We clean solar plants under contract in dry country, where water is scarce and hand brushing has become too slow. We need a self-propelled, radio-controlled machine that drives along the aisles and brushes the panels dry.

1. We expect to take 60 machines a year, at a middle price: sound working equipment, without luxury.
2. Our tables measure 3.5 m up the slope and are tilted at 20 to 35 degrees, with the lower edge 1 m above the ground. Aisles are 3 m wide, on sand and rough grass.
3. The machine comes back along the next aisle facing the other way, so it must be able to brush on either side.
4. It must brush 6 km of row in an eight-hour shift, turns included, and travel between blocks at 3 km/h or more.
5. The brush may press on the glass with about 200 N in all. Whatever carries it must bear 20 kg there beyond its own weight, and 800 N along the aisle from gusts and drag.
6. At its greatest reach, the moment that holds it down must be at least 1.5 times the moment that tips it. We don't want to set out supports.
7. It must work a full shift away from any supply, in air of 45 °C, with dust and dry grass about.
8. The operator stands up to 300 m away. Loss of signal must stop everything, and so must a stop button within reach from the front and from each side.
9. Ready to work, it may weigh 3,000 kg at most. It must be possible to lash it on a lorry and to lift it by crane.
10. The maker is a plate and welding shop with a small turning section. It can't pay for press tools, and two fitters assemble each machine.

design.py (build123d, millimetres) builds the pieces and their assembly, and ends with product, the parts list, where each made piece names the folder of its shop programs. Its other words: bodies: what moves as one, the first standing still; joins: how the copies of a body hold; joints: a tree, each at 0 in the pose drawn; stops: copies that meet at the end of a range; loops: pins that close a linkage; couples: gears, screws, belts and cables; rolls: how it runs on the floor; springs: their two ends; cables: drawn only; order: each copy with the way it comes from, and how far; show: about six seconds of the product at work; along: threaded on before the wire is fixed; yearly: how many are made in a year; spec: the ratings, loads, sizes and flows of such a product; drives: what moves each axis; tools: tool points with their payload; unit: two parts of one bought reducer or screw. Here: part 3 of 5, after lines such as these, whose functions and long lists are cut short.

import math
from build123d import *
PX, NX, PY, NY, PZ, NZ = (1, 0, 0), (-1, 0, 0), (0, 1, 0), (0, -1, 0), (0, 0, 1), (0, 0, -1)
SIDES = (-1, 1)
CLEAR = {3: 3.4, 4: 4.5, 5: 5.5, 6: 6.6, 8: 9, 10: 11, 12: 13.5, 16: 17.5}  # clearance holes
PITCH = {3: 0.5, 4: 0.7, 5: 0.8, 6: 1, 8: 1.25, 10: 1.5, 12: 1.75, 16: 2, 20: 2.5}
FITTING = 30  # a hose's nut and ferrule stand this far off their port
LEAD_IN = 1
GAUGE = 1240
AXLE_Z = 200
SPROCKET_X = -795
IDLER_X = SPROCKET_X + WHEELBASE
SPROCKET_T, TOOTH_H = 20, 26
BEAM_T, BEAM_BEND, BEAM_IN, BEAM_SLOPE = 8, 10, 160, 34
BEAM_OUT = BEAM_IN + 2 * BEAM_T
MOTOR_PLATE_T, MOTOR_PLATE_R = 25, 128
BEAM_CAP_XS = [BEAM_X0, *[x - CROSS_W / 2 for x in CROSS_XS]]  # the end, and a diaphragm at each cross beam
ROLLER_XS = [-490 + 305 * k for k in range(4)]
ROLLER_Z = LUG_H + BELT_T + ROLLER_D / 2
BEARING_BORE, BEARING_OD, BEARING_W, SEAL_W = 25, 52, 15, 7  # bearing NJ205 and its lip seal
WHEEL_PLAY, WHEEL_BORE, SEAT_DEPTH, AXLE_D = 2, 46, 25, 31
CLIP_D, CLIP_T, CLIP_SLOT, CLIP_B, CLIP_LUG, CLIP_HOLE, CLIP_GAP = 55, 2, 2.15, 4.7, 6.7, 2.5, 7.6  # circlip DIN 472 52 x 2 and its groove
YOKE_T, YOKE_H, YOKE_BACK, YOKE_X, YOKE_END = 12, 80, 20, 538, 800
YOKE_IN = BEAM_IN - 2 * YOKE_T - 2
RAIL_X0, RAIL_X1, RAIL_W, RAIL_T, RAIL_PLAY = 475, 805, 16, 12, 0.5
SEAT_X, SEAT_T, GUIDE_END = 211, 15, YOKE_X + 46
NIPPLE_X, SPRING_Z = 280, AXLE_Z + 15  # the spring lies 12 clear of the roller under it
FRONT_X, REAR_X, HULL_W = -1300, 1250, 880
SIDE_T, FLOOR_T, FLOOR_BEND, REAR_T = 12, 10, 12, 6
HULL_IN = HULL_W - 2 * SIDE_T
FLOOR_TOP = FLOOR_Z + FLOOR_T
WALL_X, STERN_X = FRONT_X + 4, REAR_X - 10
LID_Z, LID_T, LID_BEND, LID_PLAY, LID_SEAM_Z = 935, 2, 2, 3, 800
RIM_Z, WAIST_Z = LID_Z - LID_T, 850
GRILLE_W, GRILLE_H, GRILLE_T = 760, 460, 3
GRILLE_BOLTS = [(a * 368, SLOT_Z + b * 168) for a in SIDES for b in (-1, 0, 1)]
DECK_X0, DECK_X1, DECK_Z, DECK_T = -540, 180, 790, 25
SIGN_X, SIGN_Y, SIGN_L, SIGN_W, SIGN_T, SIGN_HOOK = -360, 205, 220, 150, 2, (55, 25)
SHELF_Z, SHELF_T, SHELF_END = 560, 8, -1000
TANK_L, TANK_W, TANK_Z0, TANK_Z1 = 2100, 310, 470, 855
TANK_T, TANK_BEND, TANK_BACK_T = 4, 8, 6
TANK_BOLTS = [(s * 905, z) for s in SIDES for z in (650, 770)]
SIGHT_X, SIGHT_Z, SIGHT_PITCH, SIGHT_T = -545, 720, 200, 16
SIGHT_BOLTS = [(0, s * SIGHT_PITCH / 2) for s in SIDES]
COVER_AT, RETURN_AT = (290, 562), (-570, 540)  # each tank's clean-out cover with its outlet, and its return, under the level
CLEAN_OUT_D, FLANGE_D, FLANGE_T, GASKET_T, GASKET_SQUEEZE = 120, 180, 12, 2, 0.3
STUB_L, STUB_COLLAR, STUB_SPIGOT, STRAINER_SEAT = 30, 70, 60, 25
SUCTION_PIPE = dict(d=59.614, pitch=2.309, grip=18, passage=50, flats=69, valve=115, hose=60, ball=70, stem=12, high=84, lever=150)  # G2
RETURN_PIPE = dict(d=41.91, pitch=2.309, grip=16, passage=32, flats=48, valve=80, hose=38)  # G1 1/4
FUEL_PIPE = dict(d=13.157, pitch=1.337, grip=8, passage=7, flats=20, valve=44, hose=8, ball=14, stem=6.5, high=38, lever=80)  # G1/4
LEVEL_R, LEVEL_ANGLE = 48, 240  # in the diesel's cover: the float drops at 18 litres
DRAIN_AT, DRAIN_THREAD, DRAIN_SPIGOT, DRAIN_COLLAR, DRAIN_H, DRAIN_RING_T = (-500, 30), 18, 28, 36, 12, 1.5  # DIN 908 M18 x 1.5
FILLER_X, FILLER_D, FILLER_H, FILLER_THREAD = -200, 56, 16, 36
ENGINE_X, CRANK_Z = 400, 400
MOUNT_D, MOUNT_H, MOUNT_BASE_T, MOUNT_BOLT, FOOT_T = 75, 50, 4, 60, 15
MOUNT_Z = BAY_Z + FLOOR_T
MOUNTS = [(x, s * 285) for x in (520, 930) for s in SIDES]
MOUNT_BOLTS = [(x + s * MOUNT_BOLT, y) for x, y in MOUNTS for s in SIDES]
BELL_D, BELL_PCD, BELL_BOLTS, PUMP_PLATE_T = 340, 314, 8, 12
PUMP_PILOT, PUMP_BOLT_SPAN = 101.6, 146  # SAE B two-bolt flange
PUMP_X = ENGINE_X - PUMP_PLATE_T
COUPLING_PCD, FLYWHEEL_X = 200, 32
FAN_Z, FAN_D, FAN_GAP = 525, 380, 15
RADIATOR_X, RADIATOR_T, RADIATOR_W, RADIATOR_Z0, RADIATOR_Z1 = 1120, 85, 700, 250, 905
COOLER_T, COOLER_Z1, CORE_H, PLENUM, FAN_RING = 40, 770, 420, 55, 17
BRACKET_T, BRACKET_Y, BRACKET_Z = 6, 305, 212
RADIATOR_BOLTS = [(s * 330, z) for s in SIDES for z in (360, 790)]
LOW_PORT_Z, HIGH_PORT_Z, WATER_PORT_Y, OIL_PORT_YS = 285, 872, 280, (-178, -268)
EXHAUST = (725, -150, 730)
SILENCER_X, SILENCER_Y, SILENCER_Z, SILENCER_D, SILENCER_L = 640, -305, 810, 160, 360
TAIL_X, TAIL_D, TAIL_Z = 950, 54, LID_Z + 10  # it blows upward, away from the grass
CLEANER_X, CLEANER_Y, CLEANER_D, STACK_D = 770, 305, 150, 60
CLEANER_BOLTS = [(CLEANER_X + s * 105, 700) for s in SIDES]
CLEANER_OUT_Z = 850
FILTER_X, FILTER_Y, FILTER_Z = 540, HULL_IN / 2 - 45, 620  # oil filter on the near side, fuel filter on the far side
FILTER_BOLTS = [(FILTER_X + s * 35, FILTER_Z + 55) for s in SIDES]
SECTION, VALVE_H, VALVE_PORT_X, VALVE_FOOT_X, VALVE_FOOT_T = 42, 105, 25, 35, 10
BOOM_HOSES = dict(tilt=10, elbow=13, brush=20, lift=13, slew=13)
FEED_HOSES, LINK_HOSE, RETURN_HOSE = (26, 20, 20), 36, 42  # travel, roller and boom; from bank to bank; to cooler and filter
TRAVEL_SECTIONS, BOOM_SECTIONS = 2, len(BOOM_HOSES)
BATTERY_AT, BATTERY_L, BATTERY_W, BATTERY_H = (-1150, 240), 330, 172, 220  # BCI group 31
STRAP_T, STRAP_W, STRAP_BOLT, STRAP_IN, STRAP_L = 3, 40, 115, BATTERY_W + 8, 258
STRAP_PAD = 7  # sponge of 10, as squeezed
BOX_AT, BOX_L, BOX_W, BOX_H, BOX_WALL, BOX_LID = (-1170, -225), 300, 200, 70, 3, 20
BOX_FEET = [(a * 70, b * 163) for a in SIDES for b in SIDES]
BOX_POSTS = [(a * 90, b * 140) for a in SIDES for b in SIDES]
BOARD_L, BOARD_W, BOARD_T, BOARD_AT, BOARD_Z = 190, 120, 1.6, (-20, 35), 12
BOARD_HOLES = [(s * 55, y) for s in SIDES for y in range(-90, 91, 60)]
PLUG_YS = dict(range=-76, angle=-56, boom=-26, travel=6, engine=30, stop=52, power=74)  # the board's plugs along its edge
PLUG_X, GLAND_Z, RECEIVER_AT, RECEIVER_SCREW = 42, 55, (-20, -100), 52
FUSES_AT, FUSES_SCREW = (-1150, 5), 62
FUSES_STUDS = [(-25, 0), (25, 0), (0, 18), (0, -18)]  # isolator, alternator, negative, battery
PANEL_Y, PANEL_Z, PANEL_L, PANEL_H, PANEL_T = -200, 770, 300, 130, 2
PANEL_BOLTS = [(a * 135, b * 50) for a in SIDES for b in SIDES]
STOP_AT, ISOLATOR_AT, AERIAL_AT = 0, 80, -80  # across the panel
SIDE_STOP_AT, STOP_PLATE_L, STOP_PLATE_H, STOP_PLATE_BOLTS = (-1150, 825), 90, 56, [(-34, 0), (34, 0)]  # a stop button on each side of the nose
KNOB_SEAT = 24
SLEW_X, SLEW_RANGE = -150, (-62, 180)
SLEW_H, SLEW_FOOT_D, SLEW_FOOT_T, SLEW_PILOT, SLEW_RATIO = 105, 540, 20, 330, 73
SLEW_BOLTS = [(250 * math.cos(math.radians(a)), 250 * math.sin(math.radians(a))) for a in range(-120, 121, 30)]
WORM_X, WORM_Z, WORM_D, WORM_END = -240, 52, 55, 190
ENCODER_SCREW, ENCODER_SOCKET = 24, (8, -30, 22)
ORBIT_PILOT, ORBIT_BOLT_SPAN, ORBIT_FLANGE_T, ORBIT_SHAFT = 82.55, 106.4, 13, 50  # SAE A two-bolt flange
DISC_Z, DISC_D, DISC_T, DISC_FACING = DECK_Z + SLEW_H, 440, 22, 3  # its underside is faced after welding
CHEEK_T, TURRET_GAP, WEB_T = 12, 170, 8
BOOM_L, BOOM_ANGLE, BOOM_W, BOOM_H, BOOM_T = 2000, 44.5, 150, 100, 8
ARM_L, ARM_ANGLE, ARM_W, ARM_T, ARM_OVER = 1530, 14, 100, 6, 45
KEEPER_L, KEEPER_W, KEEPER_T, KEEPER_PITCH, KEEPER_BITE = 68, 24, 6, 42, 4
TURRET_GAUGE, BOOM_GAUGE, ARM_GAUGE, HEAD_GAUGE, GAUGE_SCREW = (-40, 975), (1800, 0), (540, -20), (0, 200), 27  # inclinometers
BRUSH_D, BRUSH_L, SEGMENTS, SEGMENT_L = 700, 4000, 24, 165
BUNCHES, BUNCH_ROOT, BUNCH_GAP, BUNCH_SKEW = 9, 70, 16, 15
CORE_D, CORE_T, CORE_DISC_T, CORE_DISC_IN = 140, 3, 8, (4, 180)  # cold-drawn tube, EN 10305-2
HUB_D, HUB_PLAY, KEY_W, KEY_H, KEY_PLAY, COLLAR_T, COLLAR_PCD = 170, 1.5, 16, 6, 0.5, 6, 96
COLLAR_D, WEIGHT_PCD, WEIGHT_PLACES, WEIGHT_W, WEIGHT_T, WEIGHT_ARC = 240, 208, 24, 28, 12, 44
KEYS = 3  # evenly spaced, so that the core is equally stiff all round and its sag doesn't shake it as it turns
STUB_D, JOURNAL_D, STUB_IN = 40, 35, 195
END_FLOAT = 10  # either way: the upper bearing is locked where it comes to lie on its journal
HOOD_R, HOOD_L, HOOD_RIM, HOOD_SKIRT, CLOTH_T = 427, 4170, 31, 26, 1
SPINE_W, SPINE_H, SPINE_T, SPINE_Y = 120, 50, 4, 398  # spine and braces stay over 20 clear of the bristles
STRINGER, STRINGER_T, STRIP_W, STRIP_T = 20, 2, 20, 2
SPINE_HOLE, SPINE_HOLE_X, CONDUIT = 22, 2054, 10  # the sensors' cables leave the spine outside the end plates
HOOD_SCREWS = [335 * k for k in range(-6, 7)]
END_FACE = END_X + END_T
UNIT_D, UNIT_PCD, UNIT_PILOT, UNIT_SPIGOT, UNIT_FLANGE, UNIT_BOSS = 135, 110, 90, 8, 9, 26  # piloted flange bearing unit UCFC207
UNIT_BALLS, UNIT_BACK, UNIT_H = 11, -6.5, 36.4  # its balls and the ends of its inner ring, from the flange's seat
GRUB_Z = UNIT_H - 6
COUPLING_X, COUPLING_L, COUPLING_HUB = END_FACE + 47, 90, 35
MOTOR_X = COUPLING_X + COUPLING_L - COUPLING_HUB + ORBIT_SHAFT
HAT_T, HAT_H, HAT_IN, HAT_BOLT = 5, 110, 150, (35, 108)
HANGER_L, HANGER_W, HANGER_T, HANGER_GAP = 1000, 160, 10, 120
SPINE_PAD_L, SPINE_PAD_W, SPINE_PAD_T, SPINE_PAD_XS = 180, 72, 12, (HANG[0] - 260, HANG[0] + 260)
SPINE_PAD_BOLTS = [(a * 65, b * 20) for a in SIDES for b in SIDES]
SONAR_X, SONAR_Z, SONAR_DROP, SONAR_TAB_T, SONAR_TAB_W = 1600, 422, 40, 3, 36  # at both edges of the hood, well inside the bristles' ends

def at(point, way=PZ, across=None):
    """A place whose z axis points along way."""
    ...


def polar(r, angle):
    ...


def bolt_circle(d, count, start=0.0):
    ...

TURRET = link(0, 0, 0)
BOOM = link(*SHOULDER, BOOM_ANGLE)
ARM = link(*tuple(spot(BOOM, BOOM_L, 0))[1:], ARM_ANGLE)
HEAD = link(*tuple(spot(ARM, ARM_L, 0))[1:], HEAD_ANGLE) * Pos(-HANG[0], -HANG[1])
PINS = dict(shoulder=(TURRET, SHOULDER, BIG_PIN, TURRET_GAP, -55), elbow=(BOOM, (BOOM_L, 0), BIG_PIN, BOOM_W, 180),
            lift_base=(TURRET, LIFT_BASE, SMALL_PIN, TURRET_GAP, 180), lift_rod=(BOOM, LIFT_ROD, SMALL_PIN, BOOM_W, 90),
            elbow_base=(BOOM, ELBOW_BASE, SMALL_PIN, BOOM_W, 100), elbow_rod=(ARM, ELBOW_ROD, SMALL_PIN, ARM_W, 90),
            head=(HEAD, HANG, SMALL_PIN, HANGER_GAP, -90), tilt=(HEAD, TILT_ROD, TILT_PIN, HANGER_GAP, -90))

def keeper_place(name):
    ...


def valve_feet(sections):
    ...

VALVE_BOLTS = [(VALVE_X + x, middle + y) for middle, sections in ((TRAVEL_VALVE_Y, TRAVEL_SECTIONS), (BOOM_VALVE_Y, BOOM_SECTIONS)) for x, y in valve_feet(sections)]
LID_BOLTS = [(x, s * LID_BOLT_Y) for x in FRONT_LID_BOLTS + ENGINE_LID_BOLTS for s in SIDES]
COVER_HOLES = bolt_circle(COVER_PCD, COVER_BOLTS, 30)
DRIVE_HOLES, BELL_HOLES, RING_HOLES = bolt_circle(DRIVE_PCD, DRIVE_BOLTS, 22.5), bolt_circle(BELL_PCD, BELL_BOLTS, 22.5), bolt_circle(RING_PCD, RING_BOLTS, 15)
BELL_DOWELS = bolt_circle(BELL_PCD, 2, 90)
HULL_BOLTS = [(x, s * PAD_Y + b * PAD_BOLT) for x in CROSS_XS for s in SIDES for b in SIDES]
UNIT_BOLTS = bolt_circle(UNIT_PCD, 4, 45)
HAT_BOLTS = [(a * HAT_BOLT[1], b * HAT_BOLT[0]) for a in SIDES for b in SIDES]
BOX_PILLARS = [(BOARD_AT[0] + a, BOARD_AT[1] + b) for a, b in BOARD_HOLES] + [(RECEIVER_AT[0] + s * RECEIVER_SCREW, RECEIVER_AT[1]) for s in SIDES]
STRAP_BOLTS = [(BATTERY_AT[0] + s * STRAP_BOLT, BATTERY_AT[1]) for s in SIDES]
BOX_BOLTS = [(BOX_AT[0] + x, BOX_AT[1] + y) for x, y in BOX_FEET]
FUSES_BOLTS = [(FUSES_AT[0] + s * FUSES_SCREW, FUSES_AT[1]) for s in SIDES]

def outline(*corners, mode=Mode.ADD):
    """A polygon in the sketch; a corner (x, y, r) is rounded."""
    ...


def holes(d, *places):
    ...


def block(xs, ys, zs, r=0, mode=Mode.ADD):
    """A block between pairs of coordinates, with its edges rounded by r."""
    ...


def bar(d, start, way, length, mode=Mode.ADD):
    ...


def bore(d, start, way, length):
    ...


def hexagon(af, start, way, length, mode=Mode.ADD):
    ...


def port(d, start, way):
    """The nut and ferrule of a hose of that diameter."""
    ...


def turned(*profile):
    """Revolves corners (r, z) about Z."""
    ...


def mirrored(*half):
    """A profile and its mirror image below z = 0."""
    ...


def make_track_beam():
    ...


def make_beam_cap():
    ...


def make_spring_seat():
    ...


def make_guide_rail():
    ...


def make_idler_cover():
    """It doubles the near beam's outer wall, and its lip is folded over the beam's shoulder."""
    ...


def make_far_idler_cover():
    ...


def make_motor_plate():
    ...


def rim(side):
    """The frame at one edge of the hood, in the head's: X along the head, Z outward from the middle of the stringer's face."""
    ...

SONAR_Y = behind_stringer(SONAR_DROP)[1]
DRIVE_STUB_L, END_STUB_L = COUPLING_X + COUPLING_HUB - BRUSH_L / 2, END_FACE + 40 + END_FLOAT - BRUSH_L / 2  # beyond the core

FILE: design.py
STUB_SHOULDER, STUB_KEY = END_FACE + UNIT_BACK - BRUSH_L / 2, (32, 10, 5)


def stub_shaft(length, shoulder):
    r, journal = STUB_D / 2, JOURNAL_D / 2 - 0.01
    turned((0, -STUB_IN), (r - 1, -STUB_IN), (r, 1 - STUB_IN), (r, shoulder), (journal, shoulder), (journal, length - 1), (journal - 1, length), (0, length))


def make_drive_stub():
    long, wide, deep = STUB_KEY
    with BuildPart() as stub:
        stub_shaft(DRIVE_STUB_L, STUB_SHOULDER)
        with BuildSketch(Plane.ZY.offset(-JOURNAL_D / 2)):
            with Locations((DRIVE_STUB_L - 3 - long / 2, 0)):
                SlotOverall(long, wide)
        extrude(amount=deep, mode=Mode.SUBTRACT)
    return stub.part


def make_end_stub():
    with BuildPart() as stub:
        stub_shaft(END_STUB_L, STUB_SHOULDER - END_FLOAT)
    return stub.part


def make_brush_collar():
    with BuildPart() as collar:
        with BuildSketch():
            Circle(COLLAR_D / 2)
            holes(STUB_D + 14, (0, 0))
            holes(CLEAR[8], *bolt_circle(COLLAR_PCD, 3))
            holes(CLEAR[6], *bolt_circle(WEIGHT_PCD, WEIGHT_PLACES))
        extrude(amount=COLLAR_T)
    return collar.part


WEIGHT_BOLTS = [polar(WEIGHT_PCD / 2, s * 360 / WEIGHT_PLACES) for s in SIDES]


def make_balance_weight():
    """It lies behind the collar, round the sponge ring; a collar's two cancel each other while they stand opposite."""
    with BuildPart() as weight:
        with BuildSketch() as sector:
            Circle(WEIGHT_PCD / 2 + WEIGHT_W / 2)
            holes(WEIGHT_PCD - WEIGHT_W, (0, 0))
            outline((0, 0), *[polar(COLLAR_D, s * WEIGHT_ARC / 2) for s in SIDES], mode=Mode.INTERSECT)
            fillet(sector.vertices().filter_by(lambda corner: abs(corner.Y) > 1), 3)
            holes(6, *WEIGHT_BOLTS)
        extrude(amount=-WEIGHT_T)
    return weight.part


def make_brush_segment():
    """A keyed hub with a ring of bristles that fans out from its root, parted into bunches along a helix."""
    root, tip, half = HUB_D / 2, BRUSH_D / 2, SEGMENT_L / 2
    with BuildPart() as segment:
        turned(*mirrored(((CORE_D + HUB_PLAY) / 2, half), (root, half), (root, BUNCH_ROOT / 2), (tip, half - 1, 40)))
        with BuildPart(mode=Mode.PRIVATE) as parting:
            with BuildSketch(Rot(BUNCH_SKEW, 0, 0) * Plane.XY):
                outline((root + 25, -1), (tip + 5, -BUNCH_GAP / 2), (tip + 5, BUNCH_GAP / 2), (root + 25, 1))
            extrude(amount=SEGMENT_L, both=True)
        with PolarLocations(0, BUNCHES):
            add(parting.part, mode=Mode.SUBTRACT)
        with PolarLocations(0, KEYS):
            Box(CORE_D / 2 + KEY_H + HUB_PLAY, KEY_W + KEY_PLAY, SEGMENT_L, align=(Align.MIN, Align.CENTER, Align.CENTER), mode=Mode.SUBTRACT)
        with PolarLocations(CORE_D / 2 + 0.05, KEYS, 180 / KEYS):  # crush ribs centre the hub, so that the balance stays
            Box(2 * HUB_PLAY, 3, SEGMENT_L - 20, align=(Align.MIN, Align.CENTER, Align.CENTER))
    return segment.part


def make_bearing_housing():
    """Its flange seats on z = 0, and its spigot goes into the end plate."""
    spigot = UNIT_PILOT / 2 - 0.02
    with BuildPart() as housing:
        turned((33, -UNIT_SPIGOT), (spigot - LEAD_IN, -UNIT_SPIGOT), (spigot, LEAD_IN - UNIT_SPIGOT), (spigot, 0), (UNIT_D / 2, 0), (UNIT_D / 2, UNIT_FLANGE), (44, UNIT_FLANGE), (42, UNIT_BOSS), (33, UNIT_BOSS))
        bar(7, (0, -40, 19), NY, 12)
        bore(72, (0, 0, UNIT_BALLS - 10), PZ, 20)
        for x, y in UNIT_BOLTS:
            bore(14, (x, y, 0), PZ, UNIT_FLANGE)
    return housing.part


def make_bearing_outer_ring():
    z = UNIT_BALLS
    with BuildPart() as ring:
        turned((23.1, z - 10), (36, z - 10), (36, z + 10), (23.1, z + 10), (23.1, z + 4), (27, z), (23.1, z - 4))
    return ring.part


def make_bearing_inner_ring():
    z = UNIT_BALLS
    with BuildPart() as ring:
        turned((JOURNAL_D / 2, UNIT_BACK), (23.05, UNIT_BACK), (23.05, z - 3.98), (26.93, z), (23.05, z + 3.98), (23.05, UNIT_H), (JOURNAL_D / 2, UNIT_H))
        bore(8, (15, 0, GRUB_Z), PX, 10)
    return ring.part


def make_jaw_coupling():
    """Bored 35 from z = 0 and 25 from the other end, with keyways, and a set screw over each key."""
    with BuildPart() as coupling:
        turned((0, 0), (32.5, 0), (32.5, COUPLING_HUB), (31, COUPLING_HUB), (31, COUPLING_L - COUPLING_HUB), (32.5, COUPLING_L - COUPLING_HUB), (32.5, COUPLING_L), (0, COUPLING_L))
        for z, way, d, key in ((0, 1, JOURNAL_D, STUB_KEY[1]), (COUPLING_L, -1, 25, 8)):
            bore(d, (0, 0, z), (0, 0, way), COUPLING_HUB + 1)
            block((0, d / 2 + 3.3), (-key / 2, key / 2), (z, z + way * (COUPLING_HUB + 1)), mode=Mode.SUBTRACT)
            bore(8, (d / 2, 0, z + way * 16), PX, 25)
    return coupling.part


def make_stub_key():
    with BuildPart() as key:
        with BuildSketch():
            SlotOverall(*STUB_KEY[:2])
        extrude(amount=8)
    return key.part


def make_range_sensor():
    """Ultrasonic, M18; its collar seats on z = 0, and it looks along -z."""
    with BuildPart() as sensor:
        bar(18, (0, 0, -40), PZ, 72)
        hexagon(24, (0, 0, 0), PZ, 4)
        bar(12, (0, 0, 24), PX, 22)  # M12 socket
    return sensor.part


# Power unit, in the machine's coordinates
FUEL_PORTS = [(ENGINE_X + 300, 165, CRANK_Z + z) for z in (70, 150)]
STARTER_POST, ALTERNATOR_POST, ENGINE_EARTH, ENGINE_PLUG = (ENGINE_X + 95, -195, CRANK_Z + 95), (ENGINE_X + 490, 200, CRANK_Z + 215), (ENGINE_X, 120, CRANK_Z + 200), (ENGINE_X + 100, 40, CRANK_Z + 280)
WATER_PORTS = [(ENGINE_X + 560, -10, HIGH_PORT_Z), (ENGINE_X + 560, 158, LOW_PORT_Z)]
DRAIN_PORTS = [(FILTER_X + s * 12, 20 - FILTER_Y, FILTER_Z + 25) for s in SIDES]
OIL_SENDER = (FILTER_X, 42 - FILTER_Y, FILTER_Z + 45)
AIR_INLET = (ENGINE_X + 105, 130, CLEANER_OUT_Z)

def make_engine():
    x, z = ENGINE_X, CRANK_Z
    with BuildPart() as engine:
        bar(BELL_D, (x, 0, z), PX, 90)
        block((x + 85, x + 560), (-125, 125), (z - 90, z + 230), 12)  # crankcase
        block((x + 130, x + 520), (-105, 105), (z - 185, z - 70), 18)  # sump
        block((x + 100, x + 550), (-110, 110), (z + 215, z + 330), 8)  # head
        block((x + 120, x + 530), (-75, 75), (z + 300, z + 395), 20)  # rocker cover
        bar(44, (x + 180, 0, z + 390), PZ, 22)
        block((x + 545, x + 600), (-150, 150), (z - 150, z + 215), 16)  # gear case
        for k in range(4):
            bar(18, (x + 175 + 100 * k, 92, z + 325), PZ, 45)  # injectors
            block((x + 160 + 100 * k, x + 190 + 100 * k), (-135, 135), (z - 60, z + 200), 4)  # ribs
        for s in SIDES:
            block((x + 130, x + 520), (s * 100, s * 175), (z + 250, z + 312), 14)  # manifolds
        block((EXHAUST[0] - 58, EXHAUST[0] + 58), (EXHAUST[1] - 30, EXHAUST[1] + 30), (z + 300, EXHAUST[2]))
        block((AIR_INLET[0] - 32, AIR_INLET[0] + 32), (60, AIR_INLET[1] - 10), (z + 290, AIR_INLET[2] + 32), 10)
        bar(50, AIR_INLET, NY, 15)
        block((FUEL_PORTS[0][0], x + 470), (120, 195), (z + 40, z + 180), 8)  # injection pump with its stop solenoid
        bar(56, (x + 390, 160, z + 175), PZ, 50)  # the governor's actuator
        block((x + 215, x + 275), (-170, -120), (z + 120, z + 170), 4)  # start and glow relays, and the glow fuse
        for point in FUEL_PORTS:
            port(14, point, NX)
        bar(85, (x + 85, -175, z + 25), PX, 190)  # starter
        bar(50, (STARTER_POST[0] + 15, *STARTER_POST[1:]), PX, 110)
        block((x + 110, x + 200), (-205, -120), (z + 20, z + 90))
        bar(10, STARTER_POST, PX, 16)
        bar(125, (ALTERNATOR_POST[0] + 10, 200, z + 200), PX, 105)  # alternator
        bar(8, ALTERNATOR_POST, PX, 11)
        bar(80, (x + 420, -120, z + 90), NY, 105)  # oil filter
        block((x, x + 90), (100, 140), (z + 100, z + 220))  # earth lug
        bar(24, ENGINE_PLUG, NX, 20)  # plug of the engine's harness: senders, speed pick-up, stop solenoid, governor, both relays
        block((x + 520, x + 595), (-90, -30), (z + 300, HIGH_PORT_Z + 25), 10)  # thermostat
        for point in WATER_PORTS:
            bar(32, point, NY, 25)
        for y, high in BELT_WHEELS[0], BELT_WHEELS[1], BELT_WHEELS[2]:
            bar(40, (x + 595, y, high), PX, 20)
        for mx, my in MOUNTS:
            foot, s = MOUNT_Z + MOUNT_H, math.copysign(1, my)
            block((mx - 35, mx + 35), (s * 100, my + s * 35), (foot, foot + FOOT_T))
            block((mx - 35, mx + 35), (s * 110, s * 140), (foot, z - 40))
            bore(CLEAR[12], (mx, my, foot), PZ, FOOT_T)
        bore(290, (x, 0, z), PX, 75)
        for y, high in BELL_HOLES:
            bore(10, (x, y, z + high), PX, 20)
        for y, high in BELL_DOWELS:
            bore(9.98, (x, y, z + high), PX, PUMP_PLATE_T)
        for s in SIDES:
            bore(8, (EXHAUST[0] + s * 44, *EXHAUST[1:]), NZ, 16)
        bore(36, EXHAUST, NZ, 30)
    return engine.part


BELT_WHEELS, PULLEY_DS = [(0, CRANK_Z), (0, FAN_Z), (200, CRANK_Z + 200)], (130, 100, 70)


def make_flywheel():
    with BuildPart() as flywheel:
        bar(280, (ENGINE_X + FLYWHEEL_X, 0, CRANK_Z), PX, 36)
        bar(70, (ENGINE_X + FLYWHEEL_X, 0, CRANK_Z), PX, 75 - FLYWHEEL_X)
        bore(70, (ENGINE_X + FLYWHEEL_X, 0, CRANK_Z), PX, 12)
        for y, z in bolt_circle(COUPLING_PCD, 6):
            bore(8, (ENGINE_X + FLYWHEEL_X, y, CRANK_Z + z), PX, 18)
    return flywheel.part


def make_fan():
    """With its belt and the three pulleys."""
    x = ENGINE_X + 615
    with BuildPart() as fan:
        with BuildSketch(Plane.YZ.offset(x + 4)):
            outline((-85, CRANK_Z - 165, 65), (290, CRANK_Z + 270, 35), (-47, FAN_Z + 32, 50))
            offset(amount=-9, mode=Mode.SUBTRACT)
        extrude(amount=12)
        for (y, z), d in zip(BELT_WHEELS, PULLEY_DS):
            bar(d, (x, y, z), PX, 20)
        bar(60, (x, 0, FAN_Z), PX, 32)
        bar(130, (x + 28, 0, FAN_Z), PX, 34)
        for k in range(7):
            with Locations(at((x + 45, 0, FAN_Z), PX) * Rot(0, 0, 360 * k / 7) * Pos(FAN_D / 4 + 26, 0) * Rot(22, 0, 0)):
                Box(FAN_D / 2 - 62, 74, 3)
    return fan.part


def make_flywheel_coupling():
    with BuildPart() as coupling:
        bar(220, (ENGINE_X + FLYWHEEL_X, 0, CRANK_Z), NX, 8)
        bar(64, (ENGINE_X + 2, 0, CRANK_Z), PX, FLYWHEEL_X + 6)
        add(at((ENGINE_X, 0, CRANK_Z), PX) * spline_shaft(50, 0.04), mode=Mode.SUBTRACT)
        for y, z in bolt_circle(COUPLING_PCD, 6):
            bore(CLEAR[8], (ENGINE_X + FLYWHEEL_X, y, CRANK_Z + z), NX, 8)
    return coupling.part


def spline_shaft(length, play=0.0):
    """SAE B, 13 teeth."""
    corners = [polar(r + play, 360 * (k + part) / 13) for k in range(13) for r, part in ((9.5, 0), (11, 0.25), (11, 0.5), (9.5, 0.75))]
    return Solid.extrude(Face(Wire.make_polygon(corners)), (0, 0, length))


INLET_RISE = 45
INLET_WAY = Vector(0, *polar(1, 180 - INLET_RISE))
PUMP_INLET = Vector(COVER_AT[0], -10, CRANK_Z + 37) + INLET_WAY * 85
PUMP_OUTLETS = [(x, y, CRANK_Z + 85) for x, y in ((300, 42), (230, 0), (150, -42))]  # travel, roller, boom


def make_pump():
    x, z = PUMP_X, CRANK_Z
    with BuildPart() as pump:
        with BuildSketch(Plane.YZ.offset(x)):
            with Locations((0, z)):
                Circle(60)
                SlotCenterToCenter(PUMP_BOLT_SPAN, 34)
                holes(CLEAR[12], *bolt_circle(PUMP_BOLT_SPAN, 2))
        extrude(amount=-13)
        bar(PUMP_PILOT - 0.05, (x, 0, z), PX, 9)
        chamfer(pump.edges().sort_by(Axis.X)[-1], 1.5 * LEAD_IN)
        add(at((x, 0, z), PX) * spline_shaft(41))
        for x0, x1 in ((x - 10, 280), (278, 205), (203, 125)):
            block((x0, x1), (-56, 56), (z - 62, z + 62), 14)
        block((x - 20, 130), (-45, 45), (z - 50, z + 50))
        for (px, py, pz), d in zip(PUMP_OUTLETS, FEED_HOSES):
            block((px, px + 30), (py - 17, py + 17), (z + 40, pz + 17), 3)
            port(d, (px, py, pz), NX)
        bar(SUCTION_PIPE["hose"], PUMP_INLET, -INLET_WAY, 85)
        for a in SIDES:
            for b in SIDES:
                bar(16, (126, a * 30, z + b * 36), NX, 9)  # tie bolts
    return pump.part


def make_engine_mount():
    with BuildPart() as mount:
        with BuildSketch():
            Circle(MOUNT_D / 2)
            SlotCenterToCenter(2 * MOUNT_BOLT, 30)
            holes(CLEAR[10], *bolt_circle(2 * MOUNT_BOLT, 2))
        extrude(amount=MOUNT_BASE_T)
        turned((0, 0), (MOUNT_D / 2 - 4, 0), (MOUNT_D / 2 - 4, 16), (MOUNT_D / 2, 16), (MOUNT_D / 2, MOUNT_H - 14), (MOUNT_D / 2 - 12, MOUNT_H), (6, MOUNT_H), (6, MOUNT_H + 36), (5, MOUNT_H + 37), (0, MOUNT_H + 37))
    return mount.part


CORE_ZS, SHROUD_HALF = [FAN_Z + s * CORE_H / 2 for s in SIDES], BRACKET_Y - 7
PACK_YS = [s * RADIATOR_W / 2 for s in SIDES]


def core(x, t, bolts):
    """The air passages of one of the two cores, and its threads for the brackets."""
    with BuildSketch(Plane.YZ.offset(x)) as passages:
        with Locations((0, FAN_Z)), GridLocations(0, 16, 1, CORE_H // 16):
            Rectangle(2 * SHROUD_HALF - 8, 8)
    extrude(passages.sketch, amount=t, mode=Mode.SUBTRACT)
    for y, z in bolts:
        bore(10, (RADIATOR_X, y, z), PX, 18)


def make_radiator():
    """Its header tank reaches over the oil cooler."""
    x, front = RADIATOR_X, RADIATOR_X + COOLER_T
    with BuildPart() as radiator:
        block((front, x + RADIATOR_T), PACK_YS, (RADIATOR_Z0, RADIATOR_Z1))
        block((x, front), PACK_YS, (COOLER_Z1, RADIATOR_Z1))
        bar(44, (x - 30, 100, HIGH_PORT_Z - 16), PZ, 60)  # filler and cap
        bar(24, (x, 100, HIGH_PORT_Z), NX, 20)
        for z in (LOW_PORT_Z, HIGH_PORT_Z):
            bar(32, (front, WATER_PORT_Y, z), NX, COOLER_T + FITTING)
        core(front, RADIATOR_T - COOLER_T, RADIATOR_BOLTS[1::2])
    return radiator.part


def make_oil_cooler():
    """With the fan's shroud."""
    x, (low, high) = RADIATOR_X, CORE_ZS
    with BuildPart() as cooler:
        block((x, x + COOLER_T), PACK_YS, (RADIATOR_Z0, COOLER_Z1))
        block((x, x + COOLER_T), (WATER_PORT_Y - 25, PACK_YS[1]), (RADIATOR_Z0, low - 5), mode=Mode.SUBTRACT)  # the water's outlet passes here
        block((x - PLENUM, x), (-SHROUD_HALF, SHROUD_HALF), (low - 2, high + 2))
        block((x - PLENUM + 2, x), (2 - SHROUD_HALF, SHROUD_HALF - 2), CORE_ZS, mode=Mode.SUBTRACT)
        bar(FAN_D + 2 * FAN_GAP + 6, (x - PLENUM, 0, FAN_Z), NX, FAN_RING)
        bore(FAN_D + 2 * FAN_GAP, (x - PLENUM + 2, 0, FAN_Z), NX, FAN_RING + 2)
        for y in OIL_PORT_YS:
            port(RETURN_HOSE, (x, y, LOW_PORT_Z), NX)
        core(x, COOLER_T, RADIATOR_BOLTS[::2])
    return cooler.part


def make_cooler_seal():
    with BuildPart() as seal:
        block((RADIATOR_X, RADIATOR_X + 30), PACK_YS, (RADIATOR_Z1, RIM_Z))
    return seal.part


def make_silencer():
    """In its heat shield; the spark arrester's vanes and soot trap inside it aren't drawn"""
    x, y, z = EXHAUST
    with BuildPart() as silencer:
        bar(SILENCER_D, (SILENCER_X, SILENCER_Y, SILENCER_Z), PX, SILENCER_L)
        chamfer(silencer.edges().filter_by(GeomType.CIRCLE), 8)
        block((x - 58, x + 58), (y - 28, y + 28), (z, z + 8))
        block((x - 26, x + 26), (SILENCER_Y, y + 26), (SILENCER_Z - 26, SILENCER_Z + 26), 6)
        bar(44, EXHAUST, PZ, SILENCER_Z - z)
        bar(TAIL_D, (TAIL_X, SILENCER_Y, SILENCER_Z), PZ, TAIL_Z - SILENCER_Z)
        bore(TAIL_D - 4, (TAIL_X, SILENCER_Y, SILENCER_Z), PZ, TAIL_Z - SILENCER_Z)
        bore(36, EXHAUST, PZ, SILENCER_Z - z)
        block((x - 20, x + 20), (SILENCER_Y, y + 20), (SILENCER_Z - 20, SILENCER_Z + 20), mode=Mode.SUBTRACT)
        bore(SILENCER_D - 30, (SILENCER_X + 10, SILENCER_Y, SILENCER_Z), PX, SILENCER_L - 20)
        bore(4, (TAIL_X, SILENCER_Y, SILENCER_Z), NZ, SILENCER_D)  # lets rain out
        for s in SIDES:
            bore(CLEAR[8], (x + s * 44, y, z), PZ, 8)
    return silencer.part


def make_air_cleaner():
    x, y, wall = CLEANER_X, CLEANER_Y, HULL_IN / 2
    with BuildPart() as cleaner:
        bar(CLEANER_D, (x, y, 600), PZ, 290)
        chamfer(cleaner.edges().filter_by(GeomType.CIRCLE), 8)
        bar(STACK_D, (x, y, 880), PZ, LID_Z + 30 - 880)
        bar(50, (x, y, CLEANER_OUT_Z), NX, 90)
        block((x - 30, x + 30), (y, wall), (680, 720))
        block((x - 122, x + 122), (wall - 4, wall), (680, 720))
        for bx, bz in CLEANER_BOLTS:
            bore(CLEAR[8], (bx, wall, bz), NY, 4)
    return cleaner.part


def make_pre_cleaner():
    """Its neck clamps on the stack, which ends at z = 0."""
    with BuildPart() as cap:
        turned((STACK_D / 2, -22), (STACK_D / 2 + 5, -22), (STACK_D / 2 + 5, 8), (74, 24), (74, 40), (80, 42), (80, 52), (66, 58), (62, 84, 12), (0, 88), (0, 0), (STACK_D / 2, 0))
        bar(22, (0, 0, 84), PZ, 14)
    return cap.part


def spin_on(side, can, hose):
    """A filter's head, bracket and can, on the inside of one of the hull's sides."""
    x, z, wall = FILTER_X, FILTER_Z, side * HULL_IN / 2
    block((x - 48, x + 48), (wall, wall - side * 96), (z - 25, z + 25), 5)
    block((x - 50, x + 50), (wall, wall - side * 6), (z, z + 70))
    bar(can, (x, wall - side * 51, z - 24), NZ, 150)
    for s in SIDES:
        port(hose, (x + s * 48, side * FILTER_Y, z), (s, 0, 0))
    for bx, bz in FILTER_BOLTS:
        bore(CLEAR[8], (bx, wall, bz), (0, -side, 0), 6)


def make_return_filter():
    with BuildPart() as body:
        spin_on(-1, 94, RETURN_HOSE)
        for point in DRAIN_PORTS:  # on the clean side, for the travel motors' case drains
            port(10, point, PZ)
        bar(14, OIL_SENDER, NZ, 25)
    return body.part


def make_fuel_filter():
    with BuildPart() as body:
        spin_on(1, 80, 14)
        bar(64, (FILTER_X, HULL_IN / 2 - 51, FILTER_Z - 173), NZ, 45)  # water bowl
    return body.part


def section_y(sections, k):
    return (k - (sections - 1) / 2) * SECTION


def cover_y(sections, s):
    return s * (sections * SECTION / 2 + 23)


def socket_y(sections):
    return -SECTION / 2 * (sections % 2)


# Ports in the end covers: the way each faces, its cover, its height and its hose
TRAVEL_PORTS = [(1, -1, 72, FEED_HOSES[0]), (-1, 1, 60, LINK_HOSE)]
BOOM_PORTS = [(1, -1, 75, FEED_HOSES[1]), (1, -1, 38, FEED_HOSES[2]), (-1, 1, 60, LINK_HOSE), (1, 1, 60, RETURN_HOSE)]


def valve_bank(sections, hoses, ports):
    """Stacked along Y on a foot: a solenoid at each end of each spool, a wiring rail, and inlet and outlet covers with relief and dump valves."""
    half = sections * SECTION / 2
    with BuildPart() as bank:
        with BuildSketch():
            RectangleRounded(100, 2 * half + 150, 8)
            holes(CLEAR[10], *valve_feet(sections))
        extrude(amount=VALVE_FOOT_T)
        block((-48, 48), (-half - 45, half + 45), (2, VALVE_H - 5), 2)
        for k, d in enumerate(hoses):
            y = section_y(sections, k)
            block((-56, 56), (y - SECTION / 2 + 1, y + SECTION / 2 - 1), (8, VALVE_H), 2)
            bar(36, (-120, y, 45), PX, 240)
            for s in SIDES:
                block((s * 75, s * 103), (y - 13, y + 13), (55, 86), 2)  # plug
                port(d, (s * VALVE_PORT_X, y, VALVE_H), PZ)
        for s in SIDES:
            block((s * 82, s * 96), (-half, half), (80, 96))
        for way, s, z, d in ports:
            port(d, (way * 50, cover_y(sections, s), z), (way, 0, 0))
        block((-96, 96), (-4, 4), (88, 96))
        bar(22, (-89, socket_y(sections), 94), PZ, 26)  # keyed socket of the harness
    return bank.part


def make_travel_valve():
    return valve_bank(TRAVEL_SECTIONS, (20, 20), TRAVEL_PORTS)


def make_boom_valve():
    """Each of the roller's two ports has a shock and anti-cavitation valve: when the spool shuts, the roller brakes against 16 MPa with 140 Nm, and stands after 0.6 s."""
    y = section_y(BOOM_SECTIONS, list(BOOM_HOSES).index("brush"))
    with BuildPart() as bank:
        add(valve_bank(BOOM_SECTIONS, BOOM_HOSES.values(), BOOM_PORTS))
        for s in SIDES:
            hexagon(19, (s * 55, y, 76), (s, 0, 0), 17)
    return bank.part


# Electrics
def make_battery():
    with BuildPart() as battery:
        block((-BATTERY_W / 2, BATTERY_W / 2), (-BATTERY_L / 2, BATTERY_L / 2), (0, BATTERY_H), 6)
        for s in SIDES:
            bar(18, (45, s * 125, BATTERY_H - 1), PZ, 22)
            for y in (45, 80):
                bar(22, (-30, s * y, BATTERY_H - 1), PZ, 5)
    return battery.part


def make_battery_pad():
    with BuildPart() as pad:
        block((6 - BATTERY_W / 2, BATTERY_W / 2 - 6), (-STRAP_W / 2, STRAP_W / 2), (0, STRAP_PAD))
    return pad.part


def make_fuse_box():
    with BuildPart() as box:
        block((-50, 50), (-32, 32), (0, 55), 4)
        block((-FUSES_SCREW - 10, FUSES_SCREW + 10), (-12, 12), (0, 4))
        for s in SIDES:
            bore(CLEAR[6], (s * FUSES_SCREW, 0, 0), PZ, 4)
        for x, y in FUSES_STUDS:
            bar(12, (x, y, 54), PZ, 11)
    return box.part


GLANDS = {name: BOARD_AT[1] + y for name, y in PLUG_YS.items()}
AERIAL_GLAND = RECEIVER_AT[1]


def make_control_box():
    with BuildPart() as box:
        with BuildSketch():
            RectangleRounded(BOX_W, BOX_L, 8)
        extrude(amount=BOX_H)
        with BuildSketch(Plane.XY.offset(BOX_WALL)):
            RectangleRounded(BOX_W - 2 * BOX_WALL, BOX_L - 2 * BOX_WALL, 5)
            holes(18, *BOX_POSTS)
        extrude(amount=BOX_H, mode=Mode.SUBTRACT)
        for x, y in BOX_FEET:
            block((x - 12, x + 12), (y - math.copysign(14, y), y + math.copysign(10, y)), (0, 4))
            bore(CLEAR[6], (x, y, 0), PZ, 4)
        for x, y in BOX_POSTS:
            bore(4, (x, y, BOX_H), NZ, 14)
        for x, y in BOX_PILLARS:
            bar(7, (x, y, 0), PZ, BOARD_Z)
            bore(3, (x, y, BOARD_Z), NZ, 9)
        for y in (*GLANDS.values(), AERIAL_GLAND):  # cable glands
            hexagon(15, (BOX_W / 2 - 1, y, GLAND_Z), PX, 20)
            bore(10.2, (BOX_W / 2 - BOX_WALL, y, GLAND_Z), PX, 25)
    return box.part


def make_box_lid():
    with BuildPart() as cover:
        with BuildSketch():
            RectangleRounded(BOX_W, BOX_L, 8)
            holes(CLEAR[4], *BOX_POSTS)
        extrude(amount=BOX_LID)
        with BuildSketch():
            RectangleRounded(BOX_W - 2 * BOX_WALL, BOX_L - 2 * BOX_WALL, 5)
            holes(18, *BOX_POSTS)
        extrude(amount=BOX_LID - BOX_WALL, mode=Mode.SUBTRACT)
    return cover.part


def make_driver_board():
    with BuildPart() as board:
        with BuildSketch():
            Rectangle(BOARD_W, BOARD_L)
            holes(3.2, *BOARD_HOLES)
        extrude(amount=BOARD_T)
    return board.part


def make_receiver():
    with BuildPart() as receiver:
        block((-44, 44), (-25, 25), (0, 28), 3)
        block((-RECEIVER_SCREW - 5, RECEIVER_SCREW + 5), (-6, 6), (0, 1.6))
        for s in SIDES:
            bore(CLEAR[3], (s * RECEIVER_SCREW, 0, 0), PZ, 2)
        bar(10, (0, 0, 27), PZ, 5)
        bar(7, (43, 0, 20), PX, 4)
    return receiver.part


def make_stop_body():
    with BuildPart() as body:
        turned((0, -13), (11, -13), (11, 0), (14.75, 0), (14.75, 11), (9.1, 11), (9.1, 5), (0, 5))
    return body.part


def make_stop_head():
    with BuildPart() as head:
        turned((0, 5), (9.05, 5), (9.05, 20), (20, 20), (20, 39, 9), (0, 39))
    return head.part


def make_stop_contacts():
    with BuildPart() as contacts:
        block((-14.75, 14.75), (-14.75, 14.75), (-19, -13))
        block((-10, 10), (-19, 19), (-47, -19))
    return contacts.part


def make_isolator():
    """It comes from behind the panel, whose front is z = 0."""
    with BuildPart() as switch:
        turned((0, -40), (26, -40), (26, -PANEL_T), (11, -PANEL_T), (11, 16), (0, 16))
        for s in SIDES:
            bar(10, (0, s * 14, -39), NZ, 19)
        bore(4, (0, 0, 16), NZ, 12)
    return switch.part


def make_isolator_knob():
    with BuildPart() as knob:
        bar(20, (0, 0, 16), PZ, 10)
        block((-7, 7), (-26, 26), (22, 40), 3)
        bore(CLEAR[4], (0, 0, 16), PZ, 24)
        bore(8, (0, 0, KNOB_SEAT), PZ, 20)
    return knob.part


def make_aerial():
    with BuildPart() as aerial:
        turned((0, -14), (6, -14), (6, 0), (24, 0), (22, 36, 12), (0, 36))
    return aerial.part


# Fasteners and standard parts
FLANGE_HEADS = {6: (10, 6.6, 14.2, 1.1), 8: (13, 8.1, 18, 1.2), 10: (15, 9.2, 22.3, 1.5), 12: (16, 11.5, 26.6, 1.8), 16: (21, 14.4, 35, 2.4)}  # DIN 6921


def shank(d, length):
    turned((0, -length), (d / 2 - 0.5 * PITCH[d], -length), (d / 2, 0.5 * PITCH[d] - length), (d / 2, 0), (0, 0))


def make_flange_bolt(d, length):
    flats, high, flange, edge = FLANGE_HEADS[d]
    with BuildPart() as bolt:
        shank(d, length)
        turned((0, 0), (flange / 2, 0), (flange / 2, edge), (flats / 2 - 0.5, edge + 0.22 * (flange - flats)), (0, edge + 0.22 * (flange - flats)))
        hexagon(flats, (0, 0, 0), PZ, high)
    return bolt.part


def make_hexagon_bolt(d, length):
    with BuildPart() as bolt:
        shank(d, length)
        hexagon(1.5 * d, (0, 0, 0), PZ, 0.625 * d)
    return bolt.part


def make_hollow_bolt(d, length):
    with BuildPart() as bolt:
        add(make_hexagon_bolt(d, length))
        bore(4, (0, 0, -length), PZ, length - 5)
        bore(3, (0, -d, -8), PY, 2 * d)
    return bolt.part


def make_grease_bolt(d, length):
    """Drilled through, with a flush nipple in its head."""
    with BuildPart() as bolt:
        add(make_hexagon_bolt(d, length))
        bore(3, (0, 0, -length), PZ, length + 3)
        bore(6, (0, 0, 0.625 * d), NZ, 1.5)
    return bolt.part


def make_cap_screw(d, length):
    head = {3: 5.5, 4: 7, 5: 8.5, 12: 18}[d]
    with BuildPart() as screw:
        shank(d, length)
        bar(head, (0, 0, 0), PZ, d)
        hexagon(0.8 * d, (0, 0, d), NZ, d / 2, Mode.SUBTRACT)
    return screw.part


def make_set_screw(d, length):
    with BuildPart() as screw:
        shank(d, length)
        hexagon(d / 2, (0, 0, 0), NZ, 3, Mode.SUBTRACT)
    return screw.part


def make_tapping_screw(d, length):
    with BuildPart() as screw:
        turned((0, -length), (0.5, -length), (d / 2, 0.8 * d - length), (d / 2, 0), (0.95 * d, 0), (0.95 * d, 2.3), (3, 4), (0, 4))
    return screw.part


def make_nut(d, flats, high):
    with BuildPart() as nut:
        hexagon(flats, (0, 0, 0), PZ, high)
        bore(d, (0, 0, 0), PZ, high)
    return nut.part


def make_lock_nut(d, flats, high):
    with BuildPart() as nut:
        add(make_nut(d, flats, high))
        turned((d / 2, high), (0.47 * flats, high), (0.4 * flats, high * 4 / 3), (d / 2, high * 4 / 3))
    return nut.part


def make_dowel(d, length):
    with BuildPart() as dowel:
        bar(d, (0, 0, 0), PZ, length)
        chamfer(dowel.edges().filter_by(GeomType.CIRCLE), d / 10)
    return dowel.part


def make_ring(inside, outside, width):
    with BuildPart() as ring:
        bar(outside, (0, 0, 0), PZ, width)
        bore(inside, (0, 0, 0), PZ, width)
    return ring.part


def make_wheel_inner_ring():
    """Its flange lies at z = 0, against the axle's shoulder."""
    with BuildPart() as ring:
        turned((BEARING_BORE / 2, 0), (17.3, 0), (17.3, 3), (15.75, 3), (15.75, BEARING_W), (BEARING_BORE / 2, BEARING_W))
    return ring.part


def make_wheel_outer_ring():
    """With its rollers."""
    with BuildPart() as ring:
        turned((22, 0), (BEARING_OD / 2, 0), (BEARING_OD / 2, BEARING_W), (22, BEARING_W), (22, 12), (15.78, 12), (15.78, 3.05), (22, 3.05))
    return ring.part


def make_circlip():
    outer = CLIP_D / 2
    reach, across = outer - CLIP_LUG + CLIP_HOLE, CLIP_GAP / 2 + CLIP_HOLE  # a plier hole from the middle of the ring, and of the gap
    turn = math.asin(across / reach)
    with BuildPart() as ring:
        with BuildSketch() as flat:
            Circle(outer + CLIP_B)
            holes(CLIP_D - 1.6 * CLIP_B, (0, -0.2 * CLIP_B))  # off centre: the ring thins towards its lugs
            with Locations(Rot(0, 0, math.degrees(turn)) * Pos(-CLIP_GAP / 4, -outer)):
                Rectangle(2 * CLIP_HOLE + CLIP_GAP / 2, 2 * CLIP_LUG)
            mirror(about=Plane.YZ)
            Circle(outer, mode=Mode.INTERSECT)
            Rectangle(CLIP_GAP, CLIP_D, align=(Align.CENTER, Align.MAX), mode=Mode.SUBTRACT)
            fillet(flat.vertices(), 0.2 * CLIP_B)
            holes(CLIP_HOLE, *[(s * across, -reach * math.cos(turn)) for s in SIDES])
        extrude(amount=CLIP_T)
    return ring.part


def make_lip_seal():
    r, outside = BEARING_BORE / 2, BEARING_OD / 2
    with BuildPart() as seal:
        turned((r + 1.5, 0), (outside - 0.7, 0), (outside, 0.7), (outside, SEAL_W), (outside - 3, SEAL_W), (outside - 3, 2), (r + 3, 2), (r + 3, 6.5), (r + 1.5, 6.5), (r, 5), (r + 1.4, 2), (r, 0.6))
    return seal.part


def make_grommet():
    groove, flange, hole = SPINE_HOLE / 2, SPINE_HOLE / 2 + 1.25, CONDUIT / 2
    with BuildPart() as grommet:
        turned(*mirrored((hole, SPINE_T / 2 + 3, 0.5), (flange, SPINE_T / 2 + 3, 1), (flange, SPINE_T / 2), (groove, SPINE_T / 2)))
    return grommet.part


def make_grease_nipple():
    with BuildPart() as nipple:
        turned((0, -5.5), (5, -5.5), (5, 0), (3, 3), (2.4, 6), (3.25, 8), (2.2, 10.5), (0, 10.5))
        hexagon(11, (0, 0, 0), PZ, 3)
    return nipple.part


# Places
def outward(side, x, y, z):
    """On the near (-1) or far (1) side, y from the middle: Z points out, Y up."""
    return at((x, side * y, z), (0, side, 0), (-side, 0, 0))


def lengthwise(x, y, z=0):
    """For a plate that stands along the machine: X is x, Y is z."""
    return at((x, y, z), NY, PX)


def crosswise(x, y=0, z=0):
    """For a plate that stands across the machine: X is y, Y is z."""
    return at((x, y, z), PX, PY)


def abreast(xs):
    """On one side of the head and then on the other: X points outward, Y to the spine."""
    return [HEAD * at((x, 0, 0), (-s, 0, 0), (0, 0, s)) for s in SIDES for x in xs]


def both_ends(frames, z):
    """Z points out of each end."""
    return [frame * turn * Pos(0, 0, z) for frame in frames for turn in (FLIP, Pos())]


def pair(frame, z):
    return [frame * Pos(0, 0, s * z) for s in SIDES]


def pattern(frames, points, z=0, turn=Pos()):
    return [frame * Pos(x, y, z) * turn for frame in frames for x, y in points]


def placed(piece, places):
    return [place * piece for place in places]


def pinned(*names):
    return [PINS[name][0] * Pos(*PINS[name][1]) * Rot(0, 0, PINS[name][4]) for name in names]


FLIP, FLOOR = Rot(0, 180, 0), [Pos()]
TRACK_YS = [s * GAUGE / 2 for s in SIDES]
TRAVEL_AT = [outward(s, SPROCKET_X, (GAUGE - BEAM_OUT) / 2, AXLE_Z) for s in SIDES]
ROLLERS_AT = [lengthwise(x, y, ROLLER_Z) for y in TRACK_YS for x in ROLLER_XS]
IDLERS_AT = [lengthwise(IDLER_X, y, AXLE_Z) for y in TRACK_YS]
WHEELS = [(frame, BEAM_IN / 2 - WHEEL_PLAY) for frame in ROLLERS_AT] + [(frame, YOKE_IN / 2 - WHEEL_PLAY) for frame in IDLERS_AT]
BEARINGS_AT = [place for frame, half in WHEELS for place in both_ends([frame], half - SEAT_DEPTH)]
SEALS_AT = [place for frame, half in WHEELS for place in both_ends([frame], half - SEAL_W)]  # lips outward: they shut mud out and let surplus grease pass
TENSIONERS_AT = [at((0, s * GAUGE / 2, SPRING_Z), PX, (0, s, 0)) for s in SIDES]
TANKS_AT = [Rot(0, 0, turn) * Pos(0, HULL_W / 2, 0) for turn in (180, 0)]
FLANGES_AT, RETURNS_AT = ([outward(s, x, HULL_W / 2, z) * FLIP for s in SIDES] for x, z in (COVER_AT, RETURN_AT))
COVERS_AT = [place * Pos(0, 0, FLANGE_T + GASKET_T - GASKET_SQUEEZE) for place in FLANGES_AT]
STUBS_AT = [place for cover, back in zip(COVERS_AT, RETURNS_AT) for place in (cover * Pos(0, 0, TANK_BACK_T), back)]  # each tank's outlet and return
PIPES = [SUCTION_PIPE, RETURN_PIPE, FUEL_PIPE, FUEL_PIPE]
VALVES_AT = [stub * Pos(0, 0, STUB_L - pipe["grip"]) * Rot(0, 0, turn) for stub, pipe, turn in zip(STUBS_AT, PIPES, (180, 0, 90, 0))]  # a cock on each outlet, a check valve on each return
BALLS_AT, TAILS_AT = ([valve * Pos(0, 0, part * pipe["valve"]) for valve, pipe in zip(VALVES_AT, PIPES)] for part in (0.5, 1))
LEVEL_AT = COVERS_AT[1] * Pos(*polar(LEVEL_R, LEVEL_ANGLE), TANK_BACK_T)
DRAINS_AT = [tank * at((*DRAIN_AT, TANK_Z0), NZ) for tank in TANKS_AT]
FILLERS_AT = [tank * Pos(FILLER_X, TANK_W / 4, TANK_Z1) for tank in TANKS_AT]
SIGHTS_AT = [tank * outward(1, SIGHT_X, TANK_W, SIGHT_Z) for tank in TANKS_AT]
SIGNS_AT = [at((SIGN_X, s * (HULL_W / 2 + SIGN_Y), TANK_Z1 + SIGN_T / 2), (0, 0, -s), PX) for s in SIDES]  # turned over on the far side, so that both noses point forward
PANEL_AT = at((WALL_X - PANEL_T, PANEL_Y, PANEL_Z), NX, NY)
STOP_PLATES_AT = [outward(s, SIDE_STOP_AT[0], HULL_W / 2 + PANEL_T, SIDE_STOP_AT[1]) for s in SIDES]
STOPS_AT = [PANEL_AT * Pos(STOP_AT, 0), *STOP_PLATES_AT]
CONTROL_AT = Pos(*BOX_AT, SHELF_Z)
SLEW_AT = Pos(SLEW_X, 0, DECK_Z)
SLEW_MOTOR_AT = SLEW_AT * at((WORM_X, WORM_END, WORM_Z), NY, NX)
ENCODER_AT = SLEW_AT * at((WORM_X, -WORM_END, WORM_Z), NY, PX)
KEEPERS_AT = [frame * keeper_place(name) * Pos(0, 0, -gap / 2 - CHEEK_T) for name, (frame, _, _, gap, _) in PINS.items()]
ENDS_AT = [HEAD * at((0, 0, 0), (s, 0, 0), (0, 0, -s)) for s in SIDES]  # lower and upper end of the head: Z outward, Y to the spine
GAUGES_AT = [BOOM * Pos(*BOOM_GAUGE, -BOOM_W / 2 - CHEEK_T) * FLIP, ARM * Pos(*ARM_GAUGE, -ARM_W / 2 - CHEEK_T) * FLIP,
             TURRET * Pos(*TURRET_GAUGE, -TURRET_GAP / 2 - CHEEK_T) * FLIP * Rot(0, 0, 180), ENDS_AT[1] * Pos(*HEAD_GAUGE, END_FACE) * Rot(0, 0, 180)]
ROLL_AT = [HEAD * at((0, 0, 0), (s, 0, 0), PY) for s in SIDES]
KEYS_AT = [ROLL_AT[1] * place for place in PolarLocations(CORE_D / 2, KEYS)]
WEIGHTS_AT = [end * Pos(0, 0, BRUSH_L / 2) * Rot(0, 0, s * 90) for end in ROLL_AT for s in SIDES]
RIMS_AT = [HEAD * rim(s) for s in SIDES]
SPINE_PADS_AT = [HEAD * at((x, SPINE_Y + SPINE_H / 2, 0), PY, PX) for x in SPINE_PAD_XS]
SONARS_AT = [HEAD * at((end * SONAR_X, SONAR_Y, s * SONAR_Z), PY, (end, 0, 0)) for s in SIDES for end in SIDES]
GROMMETS_AT = [HEAD * at(Vector(s * SPINE_HOLE_X, SPINE_Y) + Vector(way) * (wide - SPINE_T) / 2, way) for way, wide in ((NY, SPINE_H), (NZ, SPINE_W), (PZ, SPINE_W)) for s in SIDES]

UNITS_AT = [end * Pos(0, 0, END_FACE) for end in ENDS_AT]
ROLL_MOTOR_AT = HEAD * at((-MOTOR_X, 0, 0), PX, NZ)

# Flange bolts, DIN 6921: thread, length, places
BOLTS = {
    "Ram bolt": (12, 30, [frame * Pos(0, 0, SEAT_X - SEAT_T) * FLIP for frame in TENSIONERS_AT]),
    "Travel motor bolt": (12, 40, pattern(TRAVEL_AT, DRIVE_HOLES, -MOTOR_PLATE_T, FLIP)),
    "Sprocket bolt": (12, 35, pattern(TRAVEL_AT, DRIVE_HOLES, (BEAM_OUT + SPROCKET_T) / 2)),
    "Hull bolt": (16, 30, pattern(FLOOR, HULL_BOLTS, FLOOR_TOP)),
    "Tank bolt": (12, 20, [tank * at((x, TANK_BACK_T, z), PY) for tank in TANKS_AT for x, z in TANK_BOLTS]),
    "Cover bolt": (8, 16, pattern(COVERS_AT, COVER_HOLES, TANK_BACK_T)),
    "Lid bolt": (8, 16, pattern(FLOOR, LID_BOLTS, LID_Z)),
    "Grille bolt": (6, 12, pattern([crosswise(STERN_X)], GRILLE_BOLTS, REAR_T + GRILLE_T)),
    "Panel bolt": (6, 12, pattern([PANEL_AT], PANEL_BOLTS) + pattern(STOP_PLATES_AT, STOP_PLATE_BOLTS)),
    "Strap bolt": (8, 12, pattern(FLOOR, STRAP_BOLTS, SHELF_Z + STRAP_T)),
    "Shelf bolt": (6, 12, pattern(FLOOR, BOX_BOLTS + FUSES_BOLTS, SHELF_Z + 4)),
    "Valve bolt": (10, 20, pattern(FLOOR, VALVE_BOLTS, FLOOR_TOP + VALVE_FOOT_T)),
    "Engine bolt": (10, 16, pattern(FLOOR, MOUNT_BOLTS, MOUNT_Z + MOUNT_BASE_T)),
    "Flywheel bolt": (8, 20, pattern([crosswise(ENGINE_X, 0, CRANK_Z)], bolt_circle(COUPLING_PCD, 6), FLYWHEEL_X - 8, FLIP)),
    "Bell bolt": (10, 25, pattern([crosswise(PUMP_X, 0, CRANK_Z)], BELL_HOLES, 0, FLIP)),
    "Pump bolt": (12, 25, pattern([crosswise(PUMP_X, 0, CRANK_Z)], bolt_circle(PUMP_BOLT_SPAN, 2), -13, FLIP)),
    "Radiator bolt": (10, 20, pattern([crosswise(RADIATOR_X)], RADIATOR_BOLTS, -BRACKET_T, FLIP)),
    "Silencer bolt": (8, 20, pattern([Pos(*EXHAUST)], [(s * 44, 0) for s in SIDES], 8)),
    "Cleaner bolt": (8, 12, pattern([lengthwise(0, HULL_IN / 2)], CLEANER_BOLTS, 4)),
    "Filter bolt": (8, 16, pattern([lengthwise(0, -HULL_IN / 2)], FILTER_BOLTS, -6, FLIP) + pattern([lengthwise(0, HULL_IN / 2)], FILTER_BOLTS, 6)),
    "Slew bolt": (16, 40, pattern([SLEW_AT], SLEW_BOLTS, SLEW_FOOT_T)),
    "Turret bolt": (16, 45, pattern([SLEW_AT], RING_HOLES, SLEW_H + DISC_T)),
    "Keeper bolt": (8, 16, pattern(KEEPERS_AT, [(0, s * KEEPER_PITCH / 2) for s in SIDES], -KEEPER_T, FLIP)),
    "Hanger bolt": (10, 20, pattern(SPINE_PADS_AT, SPINE_PAD_BOLTS, SPINE_PAD_T + HANGER_T)),
    "Bracket bolt": (10, 16, pattern(UNITS_AT[:1], HAT_BOLTS, HAT_T)),
    "Collar bolt": (8, 16, pattern(ROLL_AT, bolt_circle(COLLAR_PCD, 3), BRUSH_L / 2 + COLLAR_T)),
    "Weight bolt": (6, 16, pattern(WEIGHTS_AT, WEIGHT_BOLTS, COLLAR_T)),
}
# Other screws: standard, thread, length, places
SCREWS = {
    "Roller bolt": ("grease", 12, 25, both_ends(ROLLERS_AT, BEAM_OUT / 2)),
    "Idler bolt": ("grease", 12, 30, both_ends(IDLERS_AT, YOKE_IN / 2 + YOKE_T)),
    "Gauge bolt": ("hollow", 10, 30, pattern(SIGHTS_AT, SIGHT_BOLTS, SIGHT_T)),
    "Motor screw": ("ISO4762", 12, 30, pattern([SLEW_MOTOR_AT, ROLL_MOTOR_AT], bolt_circle(ORBIT_BOLT_SPAN, 2), -ORBIT_FLANGE_T, FLIP)),
    "Bearing bolt": ("ISO4762", 12, 20, pattern(UNITS_AT, UNIT_BOLTS, UNIT_FLANGE)),
    "Sensor screw": ("ISO4762", 5, 12, pattern(GAUGES_AT, [(s * GAUGE_SCREW, 0) for s in SIDES], 4)),
    "Encoder screw": ("ISO4762", 4, 10, pattern([ENCODER_AT], bolt_circle(2 * ENCODER_SCREW, 2), 4)),
    "Box screw": ("ISO4762", 4, 30, pattern([CONTROL_AT], BOX_POSTS, BOX_H + BOX_LID)),
    "Board screw": ("ISO4762", 3, 8, pattern([CONTROL_AT], BOX_PILLARS, BOARD_Z + BOARD_T)),
    "Knob screw": ("ISO4762", 4, 16, [PANEL_AT * Pos(ISOLATOR_AT, 0, KNOB_SEAT)]),
    "Coupling screw": ("ISO4026", 8, 10, [ROLL_AT[0] * at((d / 2 + 3 + 10, 0, COUPLING_X + z), PX) for d, z in ((JOURNAL_D, 16), (25, COUPLING_L - 16))]),
    "Grub screw": ("ISO4026", 8, 6, [unit * at((JOURNAL_D / 2 + 6, 0, GRUB_Z), PX) for unit in UNITS_AT]),
    "Hood screw": ("TAPPING", 4.8, 13, pattern(RIMS_AT, [(x, 0) for x in HOOD_SCREWS], CLOTH_T + STRIP_T)),
}


def bolts(name):
    d, length, places = BOLTS[name]
    return placed(make_flange_bolt(d, length), places)


def screws(name):
    standard, d, length, places = SCREWS[name]
    make = {"grease": make_grease_bolt, "ISO4762": make_cap_screw, "ISO4026": make_set_screw, "TAPPING": make_tapping_screw, "hollow": make_hollow_bolt}[standard]
    return placed(make(d, length), places)


if __name__ == "__main__":
    assembly = Compound(children=[
        *placed(make_track_beam(), [Pos(0, y, 0) for y in TRACK_YS]),  # Track beam
        *placed(make_beam_cap(), [crosswise(x, y) for x in BEAM_CAP_XS for y in TRACK_YS]),  # Beam cap
        *placed(make_spring_seat(), [crosswise(SEAT_X, y) for y in TRACK_YS]),  # Spring seat
        *placed(make_guide_rail(), [Pos((RAIL_X0 + RAIL_X1) / 2, y + a * (BEAM_IN - RAIL_W) / 2, AXLE_Z + b * ((YOKE_H + RAIL_T) / 2 + RAIL_PLAY)) for y in TRACK_YS for a in SIDES for b in SIDES]),  # Guide rail
        Pos(0, TRACK_YS[0], 0) * make_idler_cover(),  # Idler cover-1
        Pos(0, TRACK_YS[1], 0) * make_far_idler_cover(),  # Far idler cover-1
        *placed(make_motor_plate(), [lengthwise(SPROCKET_X, s * (GAUGE - BEAM_OUT - MOTOR_PLATE_T) / 2, AXLE_Z) for s in SIDES]),  # Motor plate
